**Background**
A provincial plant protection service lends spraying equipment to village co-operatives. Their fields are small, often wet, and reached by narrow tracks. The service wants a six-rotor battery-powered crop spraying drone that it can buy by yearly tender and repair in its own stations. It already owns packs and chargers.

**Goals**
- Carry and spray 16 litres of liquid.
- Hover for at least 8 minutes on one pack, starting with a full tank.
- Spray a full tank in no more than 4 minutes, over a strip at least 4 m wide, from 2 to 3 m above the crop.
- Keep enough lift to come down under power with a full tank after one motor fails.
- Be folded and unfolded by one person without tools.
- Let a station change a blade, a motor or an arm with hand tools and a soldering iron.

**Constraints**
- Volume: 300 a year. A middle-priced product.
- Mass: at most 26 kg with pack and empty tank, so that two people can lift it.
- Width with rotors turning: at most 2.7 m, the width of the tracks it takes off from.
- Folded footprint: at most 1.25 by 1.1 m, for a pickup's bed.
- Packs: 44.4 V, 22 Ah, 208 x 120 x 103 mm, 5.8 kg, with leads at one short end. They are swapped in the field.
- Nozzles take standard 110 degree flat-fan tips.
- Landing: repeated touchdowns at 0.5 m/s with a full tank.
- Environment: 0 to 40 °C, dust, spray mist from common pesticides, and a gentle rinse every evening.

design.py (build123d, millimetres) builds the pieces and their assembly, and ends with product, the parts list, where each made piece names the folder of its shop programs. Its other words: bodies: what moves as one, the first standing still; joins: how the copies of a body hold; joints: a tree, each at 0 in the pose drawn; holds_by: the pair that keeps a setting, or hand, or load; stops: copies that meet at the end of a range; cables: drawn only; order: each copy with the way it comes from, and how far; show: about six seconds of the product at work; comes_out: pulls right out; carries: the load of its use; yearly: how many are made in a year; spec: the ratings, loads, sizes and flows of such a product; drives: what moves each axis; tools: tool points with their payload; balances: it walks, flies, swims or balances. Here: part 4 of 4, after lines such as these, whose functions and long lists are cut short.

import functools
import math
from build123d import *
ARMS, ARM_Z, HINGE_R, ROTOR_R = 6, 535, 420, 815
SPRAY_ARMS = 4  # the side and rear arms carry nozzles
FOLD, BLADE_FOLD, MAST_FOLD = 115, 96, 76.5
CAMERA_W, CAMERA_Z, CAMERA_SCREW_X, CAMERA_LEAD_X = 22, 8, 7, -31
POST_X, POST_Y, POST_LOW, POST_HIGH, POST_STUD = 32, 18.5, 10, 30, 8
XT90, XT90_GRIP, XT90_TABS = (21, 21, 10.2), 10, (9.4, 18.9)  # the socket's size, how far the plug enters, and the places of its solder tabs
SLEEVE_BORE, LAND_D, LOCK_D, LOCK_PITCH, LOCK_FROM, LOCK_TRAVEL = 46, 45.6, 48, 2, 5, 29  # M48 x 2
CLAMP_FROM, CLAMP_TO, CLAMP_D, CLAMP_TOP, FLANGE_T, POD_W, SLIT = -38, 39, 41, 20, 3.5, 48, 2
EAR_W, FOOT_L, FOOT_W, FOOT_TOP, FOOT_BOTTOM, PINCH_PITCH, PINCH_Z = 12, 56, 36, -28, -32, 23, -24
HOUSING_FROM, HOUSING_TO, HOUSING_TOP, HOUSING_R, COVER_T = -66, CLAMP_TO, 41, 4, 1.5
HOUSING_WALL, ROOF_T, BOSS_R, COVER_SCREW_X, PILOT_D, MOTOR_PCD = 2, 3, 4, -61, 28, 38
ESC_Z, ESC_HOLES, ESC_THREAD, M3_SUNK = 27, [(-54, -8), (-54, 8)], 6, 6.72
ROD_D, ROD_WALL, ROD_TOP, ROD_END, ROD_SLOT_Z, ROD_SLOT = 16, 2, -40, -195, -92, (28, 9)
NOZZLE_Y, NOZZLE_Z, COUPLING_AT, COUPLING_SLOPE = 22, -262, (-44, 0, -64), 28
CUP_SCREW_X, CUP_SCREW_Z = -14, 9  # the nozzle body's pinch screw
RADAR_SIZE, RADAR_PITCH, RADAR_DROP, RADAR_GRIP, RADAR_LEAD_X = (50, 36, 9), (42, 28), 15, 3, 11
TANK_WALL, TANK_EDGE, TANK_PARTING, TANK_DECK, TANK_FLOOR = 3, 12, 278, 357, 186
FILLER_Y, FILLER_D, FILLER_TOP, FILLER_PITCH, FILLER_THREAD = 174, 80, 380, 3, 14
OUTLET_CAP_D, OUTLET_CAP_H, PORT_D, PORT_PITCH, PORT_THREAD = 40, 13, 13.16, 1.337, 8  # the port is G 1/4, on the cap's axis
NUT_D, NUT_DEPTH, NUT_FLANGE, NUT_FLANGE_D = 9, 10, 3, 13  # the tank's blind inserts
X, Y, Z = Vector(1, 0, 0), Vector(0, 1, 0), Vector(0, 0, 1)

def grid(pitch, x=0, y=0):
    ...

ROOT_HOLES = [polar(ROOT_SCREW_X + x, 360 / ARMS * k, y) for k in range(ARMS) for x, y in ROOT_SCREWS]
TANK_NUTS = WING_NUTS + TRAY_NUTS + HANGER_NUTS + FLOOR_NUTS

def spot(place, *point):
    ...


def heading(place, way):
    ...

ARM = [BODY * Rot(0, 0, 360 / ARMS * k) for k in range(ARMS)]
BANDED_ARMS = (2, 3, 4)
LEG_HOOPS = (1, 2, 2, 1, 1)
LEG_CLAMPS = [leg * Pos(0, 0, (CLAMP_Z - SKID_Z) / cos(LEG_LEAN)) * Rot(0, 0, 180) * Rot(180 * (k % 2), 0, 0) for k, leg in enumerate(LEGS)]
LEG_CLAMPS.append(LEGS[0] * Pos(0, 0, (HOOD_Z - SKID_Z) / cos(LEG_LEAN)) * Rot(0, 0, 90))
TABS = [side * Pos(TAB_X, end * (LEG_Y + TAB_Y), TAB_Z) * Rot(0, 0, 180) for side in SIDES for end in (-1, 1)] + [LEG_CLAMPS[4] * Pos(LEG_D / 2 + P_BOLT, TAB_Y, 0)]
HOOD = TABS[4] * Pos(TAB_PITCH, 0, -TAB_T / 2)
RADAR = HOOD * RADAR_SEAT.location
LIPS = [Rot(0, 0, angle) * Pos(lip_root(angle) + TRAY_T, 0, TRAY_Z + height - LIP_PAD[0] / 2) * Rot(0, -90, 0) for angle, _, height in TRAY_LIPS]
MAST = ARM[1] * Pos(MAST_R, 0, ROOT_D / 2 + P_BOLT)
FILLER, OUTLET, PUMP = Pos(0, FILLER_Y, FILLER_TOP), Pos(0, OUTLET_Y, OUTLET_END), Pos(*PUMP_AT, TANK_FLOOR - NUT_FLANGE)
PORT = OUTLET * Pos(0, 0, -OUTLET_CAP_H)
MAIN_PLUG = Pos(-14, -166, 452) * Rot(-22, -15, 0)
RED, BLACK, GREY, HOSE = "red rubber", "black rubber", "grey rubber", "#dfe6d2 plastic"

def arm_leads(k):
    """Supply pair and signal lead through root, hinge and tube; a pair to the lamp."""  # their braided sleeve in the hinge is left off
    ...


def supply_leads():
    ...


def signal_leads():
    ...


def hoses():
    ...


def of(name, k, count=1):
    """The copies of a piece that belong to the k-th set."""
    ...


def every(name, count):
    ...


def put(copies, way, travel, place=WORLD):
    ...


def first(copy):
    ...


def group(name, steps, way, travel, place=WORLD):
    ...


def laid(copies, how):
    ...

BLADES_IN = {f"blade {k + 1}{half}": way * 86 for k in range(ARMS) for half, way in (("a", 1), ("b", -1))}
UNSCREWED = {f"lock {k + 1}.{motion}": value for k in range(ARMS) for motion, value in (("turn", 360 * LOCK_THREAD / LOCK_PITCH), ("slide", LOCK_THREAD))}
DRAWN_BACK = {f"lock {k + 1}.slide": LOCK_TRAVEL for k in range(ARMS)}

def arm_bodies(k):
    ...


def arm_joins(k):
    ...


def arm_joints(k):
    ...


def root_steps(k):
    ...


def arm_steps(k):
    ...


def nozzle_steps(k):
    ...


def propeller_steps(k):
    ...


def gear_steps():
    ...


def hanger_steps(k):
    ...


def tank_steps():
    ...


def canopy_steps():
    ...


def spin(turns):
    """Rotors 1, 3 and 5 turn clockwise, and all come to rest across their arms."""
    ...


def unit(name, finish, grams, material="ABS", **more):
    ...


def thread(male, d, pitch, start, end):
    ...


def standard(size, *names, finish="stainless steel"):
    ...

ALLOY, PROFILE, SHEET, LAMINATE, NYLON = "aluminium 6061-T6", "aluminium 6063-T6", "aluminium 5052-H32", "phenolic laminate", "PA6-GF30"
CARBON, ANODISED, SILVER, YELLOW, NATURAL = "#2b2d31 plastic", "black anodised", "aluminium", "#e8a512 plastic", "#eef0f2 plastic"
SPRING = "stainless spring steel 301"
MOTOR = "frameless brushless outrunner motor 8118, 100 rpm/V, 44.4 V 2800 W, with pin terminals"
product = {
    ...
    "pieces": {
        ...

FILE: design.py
        **standard("ISO7380 M4x10", "Canopy screw", "Root bolt", "Tube bolt", "Pump screw", "Hanger screw", "Tray screw", "Root screw", "Rail screw", "Tie screw"),
        **standard("ISO7380 M3x5", "Locating screw", "Lens screw", finish="black stainless steel"),
        **standard("ISO7380 M3x8", "Cover screw", "Radar screw"),
        **standard("ISO7380 M6x16", "Blade bolt"),
        **standard("ISO10642 M3x8", "Controller screw"),
        **standard("ISO4762 M2x6", "Camera screw"),
        **standard("ISO4762 M3x8", "Rod screw", finish="black stainless steel"),
        **standard("ISO4762 M3x10", "Hub screw", finish="black stainless steel"),
        **standard("ISO4762 M3x12", "Pinch screw", "Housing screw", "Cup screw", finish="black stainless steel"),
        **standard("ISO4762 M4x16", "Tab screw", "Collar screw"),
        **standard("ISO4762 M4x22", "Mast screw"),
        **standard("ISO4762 M4x25", "Clamp screw"),
        **standard("ISO4762 M4x35", "Saddle bolt"),
        **standard("ISO10511 M4", "Saddle nut", "Mast nut"),
        **standard("NYLON M4", "Mast washer", finish="black plastic"),
        **standard("TAPPING 2.9x9.5", "Tee screw"),
        **standard("ISO2338 5x22", "Hinge pin"),
        **standard("ORING 39x1.5", "Sleeve O-ring", finish=BLACK),
        **standard("DIN6799 9", "Shaft clip"),
        **standard("BEARING 6901", "Bearing outer ring", "Bearing inner ring"),
        **standard("INSERT M4x8", "Lug insert", "Hood insert", finish="brass"),
        **standard("INSERT M4x6", "Nose insert", "Deck insert", finish="brass"),
        **{name: unit("binding barrel M4, 5 x 40", "stainless steel", 5, "stainless steel 304", threads=[thread(False, 4, 0.7, Z * -40, Z * -28)]) for name in ("Root barrel", "Tube barrel")},
        "Tank insert": unit("blind flanged heat-set insert M4, barbed and knurled", "brass", 7, "brass C360", threads=[thread(False, 4, 0.7, Z * NUT_FLANGE, Z * (1 - NUT_DEPTH))]),
        "Board post": unit("hexagon spacer M4 x 10, female both ends", "brass", 3, "brass C360", threads=[thread(False, 4, 0.7, Z * 0, Z * POST_LOW)]),
        "Deck post": unit("hexagon spacer M4 x 30, male and female", SILVER, 3, ALLOY,
                          threads=[thread(True, 4, 0.7, Z * 0, Z * -POST_STUD), thread(False, 4, 0.7, Z * POST_HIGH, Z * (POST_HIGH - 10))]),
        "Shaft shim": unit("shim washer 12 x 15.5 x 0.5", "stainless steel", 0.3, "stainless steel 304"),
        "Bearing spacer": unit("spacer sleeve 12.1 x 15 x 14", SILVER, 2.3, ALLOY),
        "Bearing spring": unit("wave washer 20 x 23.7, 2 high when free, 25 N at 1", "stainless steel", 0.3, SPRING),
        "Blade spring": unit("wave washer 10.2 x 18 x 0.3, 1.1 high when free, 150 N at 0.7", "stainless steel", 0.5, SPRING),
        "Mast spring": unit("disc spring 10 x 4.2 x 0.5, 0.75 high when free", "stainless steel", 0.3, SPRING),
        "Blade washer": unit("nylon friction washer 10.2 x 28 x 0.5", "black plastic", 0.3, "PA6"),
        "Main grommet": unit("split rubber grommet 24 x 2, four ways of 6.5", BLACK, 3, "rubber EPDM"),
        "Grommet": unit("split rubber grommet 24 x 2, six ways of 2 to 2.6", BLACK, 4, "rubber EPDM"),
        "Nose grommet": unit("rubber grommet 2.4 x 5 x 1.6", BLACK, 0.2, "rubber EPDM"),
        "Rim strip": unit("self-adhesive closed-cell foam strip 2.5 x 3", "dark grey foam", 2, "foam"),
        **{name: unit("saddle cable tie mount 17 x 8", "black plastic", 0.5, "PA6") for name in ("Fork lug", "Tongue lug")},
        **{name: unit(f"tie post M4 with {size} cable tie", "black plastic", 3, "PA6", threads=[thread(False, 4, 0.7, Z * 0, Z * 11)])
           for name, size in (("Main tie", "large"), ("Aux tie", "small"))},
        "Sleeve band": unit("rubber band 7 wide", "#c9764a rubber", 3, "rubber NR"),
        "Root band": unit("rubber band 8 wide", "#c9764a rubber", 3, "rubber NR"),
        "Root tie": unit("cable tie 6 wide with long stand-off", "black plastic", 2, "PA6"),
        "Tube tie": unit("cable tie 6 wide with short stand-off", "black plastic", 2, "PA6"),
        "Battery strap": unit("hook and loop strap, webbing 25 wide", "black fabric", 16, "fabric"),
        "Stator": unit(MOTOR, "copper", 330, "copper"),
        "Magnet ring": unit(MOTOR, "black paint", 125, "mild steel S235"),
        "Speed controller": unit("coated field-oriented speed controller, 12 cells, 80 A, with 5 V lamp output", "dark green plastic", 60, ALLOY,
                                 threads=[thread(False, 3, 0.5, (x, y, HOUSING_TOP - ROOF_T), (x, y, HOUSING_TOP - ROOF_T - ESC_THREAD)) for x, y in ESC_HOLES]),
        "Flight controller": unit("flight controller 5 V 3 W with gyroscopes, accelerometers and barometer", "grey paint", 70),
        "Receiver": unit("radio receiver and video link 2.4 GHz, 5 V 2 W", "black plastic", 30),
        "Bus hub": unit("CAN bus hub 12 V", "black plastic", 30),
        "Power module": unit("power module 44.4 V to 5 V and 12 V, 40 W, fused", "black plastic", 45),
        "Antenna": unit("satellite antenna with compass, 5 V", "white plastic", 40),
        "Camera": unit("camera 22 x 22, 5 V 1 W", "black plastic", 14, threads=[thread(False, 2, 0.4, (x, 0, 0), (x, 0, 6)) for x in (-CAMERA_SCREW_X, CAMERA_SCREW_X)]),
        "Radar": unit("sealed terrain radar 24 GHz, 12 V 2 W, beam 18 x 28 degrees", "black plastic", 35,
                      threads=[thread(False, 3, 0.5, (x, y, 0), (x, y, -6)) for x, y in grid(RADAR_PITCH)]),
        "Battery": unit("lithium polymer battery pack, 12 cells, 44.4 V 22 Ah, with 400 A fuse, protection board and thermistor", "#141c5c plastic", 5800),
        "Main plug": unit("keyed anti-spark plug with 12 mm pins, 250 A, 500 A peak, male", "black plastic", 40),
        "Battery plug": unit("keyed anti-spark plug with 12 mm pins, 250 A, 500 A peak, female", "black plastic", 40),
        "Charge plug": unit("charging plug XT90, sheathed", "dark grey plastic", 15),
        "Arm socket": unit("XT90PW-M socket 45 A, 90 A peak", YELLOW, 8, "brass C360"),
        "Arm plug": unit("XT90 plug 45 A, 90 A peak", YELLOW, 7, "PA6"),
        "Aux socket": unit("XT30UPB-F socket 30 A", YELLOW, 1, "brass C360"),
        "Aux plug": unit("XT30 plug 30 A", YELLOW, 1, "PA6"),
        "Pump": unit("brushless diaphragm pump 44.4 V 60 W, 5 L/min, with driver", "black plastic", 390, "PP"),
        "Flow meter": unit("in-line turbine flow meter 5 V, push-in 8", "black plastic", 35, "acetal (POM)"),
        "Strainer": unit("basket strainer 22 x 44, 50 mesh", "grey plastic", 5, "PP"),
        "Outlet fitting": unit("push-in swivel elbow G 1/4 to 12, with captive FKM face seal", "black plastic", 18, "acetal (POM)",
                               threads=[thread(True, PORT_D, PORT_PITCH, Z * 0, Z * PORT_THREAD)]),
        "Hose tee": unit("push-in tee connector 8", "black plastic", 10, "acetal (POM)"),
        "Hose coupling": unit("push-in straight connector 8", "black plastic", 7, "acetal (POM)"),
        "Filler cap": unit("vented tank cap M80 x 3", "black plastic", 35, "PP", threads=[thread(False, FILLER_D, FILLER_PITCH, Z * 0, Z * -FILLER_THREAD)]),
        "Nozzle body": unit("twin nozzle body with anti-drip valve and brass clamp nut", "black plastic", 45, NYLON,
                            threads=[thread(True, 16, 1.5, (0, y, NOZZLE_Z - ROD_END), (0, y, NOZZLE_Z - ROD_END + 10)) for y in (-NOZZLE_Y, NOZZLE_Y)]
                            + [thread(False, 3, 0.5, (CUP_SCREW_X, -SLIT / 2, CUP_SCREW_Z), (CUP_SCREW_X, -EAR_W / 2, CUP_SCREW_Z))]),
        "Nozzle cap": unit("nozzle cap nut M16 x 1.5", "#0c8f62 plastic", 4, "acetal (POM)", threads=[thread(False, 16, 1.5, Z * 0, Z * 9)]),
        "Nozzle tip": unit("flat fan tip 110-015 with seal", "#0c8f62 plastic", 1, "acetal (POM)"),
    },
    "bodies": {"frame": [], **{name: copies for k in range(ARMS) for name, copies in arm_bodies(k).items()},
               "mast": ["Mast foot-1", "Mast-1", "Antenna-1"], "filler cap": ["Filler cap-1", "Filler gasket-1"]},
    # Plugs hold by their sprung contacts and rubber pieces by their stretch (press), pads by adhesive film (glue), straps by hook and loop (tie)
    "joins": [
        *[join for k in range(ARMS) for join in arm_joins(k)],
        *[[lug, "Canopy-1", "glue"] for lug in every("Canopy lug", 4)],
        *[[insert, lug, "press"] for insert, lug in zip(every("Lug insert", 4), every("Canopy lug", 4))],  # heat-set
        ["Hood insert-1", "Radar hood-1", "press"],  # heat-set
        ["Rim strip-1", "Lower plate-1", "glue"], ["Main grommet-1", "Lower plate-1", "press"], ["Grommet-1", "Lower plate-1", "press"],
        *[[insert, "Tank-1", "press"] for insert in every("Tank insert", len(TANK_NUTS)) + every("Nose insert", 4) + every("Deck insert", 2)],  # heat-set
        *[join for n in (1, 2) for join in ([f"Aux socket-{n}", "Power board-1", "solder"], [f"Aux plug-{n}", f"Aux socket-{n}", "press"],
                                            [f"Battery strap-{n}", "Battery-1", "tie"], [f"Battery strap-{n}", "Battery tray-1", "tie"])],
        *[[pad, other, "glue"] for pad, module in zip(every("Module pad", 3), ("Receiver-1", "Bus hub-1", "Power module-1")) for other in (module, "Upper plate-1")],
        ["Controller pad-1", "Controller deck-1", "glue"], ["Controller pad-1", "Flight controller-1", "glue"], ["Battery pad-1", "Battery tray-1", "glue"],
        *[[pad, "Battery tray-1", "glue"] for pad in every("Lip pad", len(LIPS))],
        ["Mast clamp-1", "Arm root-2", "clamp"], ["Mast-1", "Mast foot-1", "glue"], ["Antenna-1", "Mast-1", "glue"],
        ["Filler neck-1", "Tank-1", "weld"], ["Outlet neck-1", "Tank-1", "weld"],  # spin welds
        ["Outlet gasket-1", "Outlet cap-1", "press"], ["Outlet gasket-1", "Strainer-1", "press"],
        ["Main plug-1", "Battery plug-1", "press"], ["Filler gasket-1", "Filler cap-1", "press"], ["Root band-1", "Arm root-6", "press"],
        *[[f"Sleeve band-{i + 1}", f"Lock sleeve-{k + 1}", "press"] for i, k in enumerate(BANDED_ARMS)],
        *[[f"Leg clamp-{k + 1}", f"Leg hoop-{hoop}", "clamp"] for k, hoop in enumerate(LEG_HOOPS)],
        *[[f"Leg saddle-{k + 1}", f"Leg hoop-{k % 2 + 1}", "clamp"] for k in range(8)],
        *[[f"{name}-{k + 1}", f"Skid-{k // 2 + 1}", "press"] for name in ("Skid foot", "Skid plug") for k in range(4)],
    ],
    "joints": [
        *[joint for k in range(ARMS) for joint in arm_joints(k)],
        {"name": "mast", "type": "hinge", "on": "frame", "moves": "mast", "at": MAST.position, "axis": heading(MAST, Y), "range": [0, MAST_FOLD],
         "holds_by": ["Mast clamp-1", "Mast foot-1"]},
        {"name": "filler", "type": "screw", "on": "frame", "moves": "filler cap", "at": FILLER.position, "axis": Z, "pitch": FILLER_PITCH, "range": [0, 1800], "comes_out": True},
    ],
    "stops": [{"joint": f"fold {n}", "at": angle, "between": [f"Hinge tongue-{n}", f"Hinge fork-{n}"]} for n in range(1, ARMS + 1) for angle in (0, FOLD)]
             + [{"joint": f"lock {n}.slide", "at": at, "between": [f"Lock sleeve-{n}", f"{stop}-{n}"]} for n in range(1, ARMS + 1) for at, stop in ((0, "Hinge fork"), (LOCK_TRAVEL, "Root barrel"))],
    # 100 rpm/V is 0.095 N m/A: 3 N m at 32 A, 6 N m at 63 A. A rotor lifts 62 N at 2700 rpm, and 150 N at 4300, which takes a charged pack (47 V under load).
    "drives": [{"joint": f"rotor {n}", "by": [f"Stator-{n}", f"Magnet ring-{n}"], "rated": 3, "peak": 6, "speed": 4300 * 6, "brake": False} for n in range(1, ARMS + 1)],
    "tools": [{"on": "Tank-1", "at": [0, 0, TANK_PARTING], "payload_kg": 16}],
    "balances": True,
    # Rails
    #   44.4 V: fused battery, 100 A hovering, 192 A at the drives' rating, 380 A for seconds; two 8 AWG silicone leads a pole (190 A each, and a pad each)
    #     through the 250 A anti-spark plug (the isolator, which cuts all drives) to the power board, whose copper is sized for the 380 A.
    #   5 V 3 A and 12 V 2 A: power module, on the left XT30 socket behind a 4 A fuse; they reach the flight controller and, through it, receiver and bus hub.
    #   5 V 0.1 A: each speed controller's lamp output.
    # Loads
    #   Rotor motors 1 to 6: 63 A peak; 80 A speed controller in the pod, fed from its XT90 socket (90 A peak) by a 12 AWG silicone pair (88 A),
    #     plugged onto the stator's three pins; one three-core signal lead from the flight controller. They have no brake or encoder.
    #   Lamp boards: a pair from the speed controller.  Pump: 1.4 A from the right XT30 socket behind a 4 A fuse, speed signal from the bus hub.
    #   Flow meter, radar and antenna: one four-core lead each to the bus hub.  Camera: a screened pair to the receiver.
    #   Stop: the radio's disarm switch, through receiver and flight controller.
    # The links between the modules are drawn with three of their cores, and signal leads end on their sockets without their small plugs
    "cables": [lead for k in range(ARMS) for lead in arm_leads(k)] + supply_leads() + signal_leads() + hoses(),
    # Leads and hoses have no steps: a pod's leads are drawn inward through the hinge's seal as it slides on along the tube's slot, and get their plug
    # in the body; hoses are pushed in with their fittings
    "order": [
        first("Lower plate-1"), put(["Main grommet-1", "Grommet-1"], Z, 15), put("Rim strip-1", -Z, 15),
        *[step for k in range(ARMS) for step in root_steps(k)], put(every("Root screw", len(ROOT_HOLES)), -Z, 20),
        *hanger_steps(0), *hanger_steps(1), put(every("Board post", 4), Z, 60), put(every("Rail screw", 4), -Z, 20),
        put(["Main tie-1", "Aux tie-1"], Z, 60), put(every("Tie screw", 2), -Z, 20),
        *gear_steps(),
        *group("board", [first("Power board-1"), put(every("Arm socket", ARMS) + every("Aux socket", 2), Z, 20), put(every("Aux plug", 2), Z, 20)], Z, 60),
        put(every("Deck post", 4), Z, 50), put("Upper plate-1", Z, 40), put(of("Root screw", 1, len(ROOT_HOLES)), Z, 20),
        put("Controller deck-1", Z, 20), put(every("Deck screw", 4), Z, 20), put(["Controller pad-1"] + every("Module pad", 3), Z, 20),
        put(["Flight controller-1", "Receiver-1", "Bus hub-1", "Power module-1"], Z, 30), put(every("Root seal", ARMS), Z, 60),
        *[step for k in range(ARMS) for step in arm_steps(k)],
        *[{"put": of("Arm plug", k), "path": [heading(arm, move) for move in (X * (XT90_GRIP + 0.5), Z * 11, X * -15.5, Z * 60)]} for k, arm in enumerate(ARM)],
        *[step for k, place in enumerate(TABS) for step in (put(of("Clamp tab", k), X, 20, place), put(of("Clamp screw", k), Y, 30, LEG_CLAMPS[k]))],
        *group("radar", [first("Radar hood-1"), put("Hood insert-1", Z, 15, HOOD), put("Radar-1", -Z, 25, RADAR), put(every("Radar screw", 4), Z, 30, RADAR)], -Z, 20, HOOD),
        put("Tab screw-5", Z, 25, HOOD),
        *tank_steps(),
        put(["Hose tee-1", f"Hose coupling-{SPRAY_ARMS + 1}"], -X, 200), put(["Hose tee-2", "Hose tee-3"], Y, 120),
        *[step for k in range(SPRAY_ARMS) for step in nozzle_steps(k)],
        *canopy_steps(),
        *group("antenna", [first("Mast foot-1"), put("Mast-1", Z, 20), put("Antenna-1", Z, 20)], Z, 30), put("Mast washer-1", X, 20, MAST),
        *[put(spring, Y, 20, MAST) for spring in every("Mast spring", 2)], put("Mast screw-1", Y, 30, MAST), put("Mast nut-1", -Y, 20, MAST),
        *[step for k in range(ARMS) for step in propeller_steps(k)],
        laid(every("Sleeve band", len(BANDED_ARMS)) + ["Root band-1"], "wound"),  # stretched over the pod and doubled
        {"put": ["Battery-1"], "path": [[0, 0, 9], [0, -300, 0]]}, laid(every("Battery strap", 2), "wound"),
        put(["Main plug-1", "Charge plug-1"], -Y, 120), put("Battery plug-1", -Z, 20, MAIN_PLUG),
    ],
    "show": [
        {"move": spin(1), "seconds": 1},
        {"move": spin(9), "seconds": 3, "steady": True},
        {"move": {**BLADES_IN, **UNSCREWED}, "seconds": 1},
        {"move": {**DRAWN_BACK, "mast": MAST_FOLD}, "seconds": 0.5},
        {"move": {f"fold {n}": FOLD for n in range(1, ARMS + 1)}, "seconds": 1.8},
    ],
    "carries": [{"on": ["Tank-1"], "newtons": 160}],
    "spec": {"grams": 21000, "volts": 44.4,
             # from the outlet the liquid runs on through hoses, pump and meter to eight tips, 4.7 L/min at 3 bar
             "flows": [{"of": "water", "bar": 0, "in": spot(OUTLET, 0, 0, 60), "out": spot(PORT, 0, 0, -4), "bore": 2}],
             "loads": [{"on": "Propeller hub-1", "newtons": 150, "way": Z}]},  # a rotor's full thrust
}
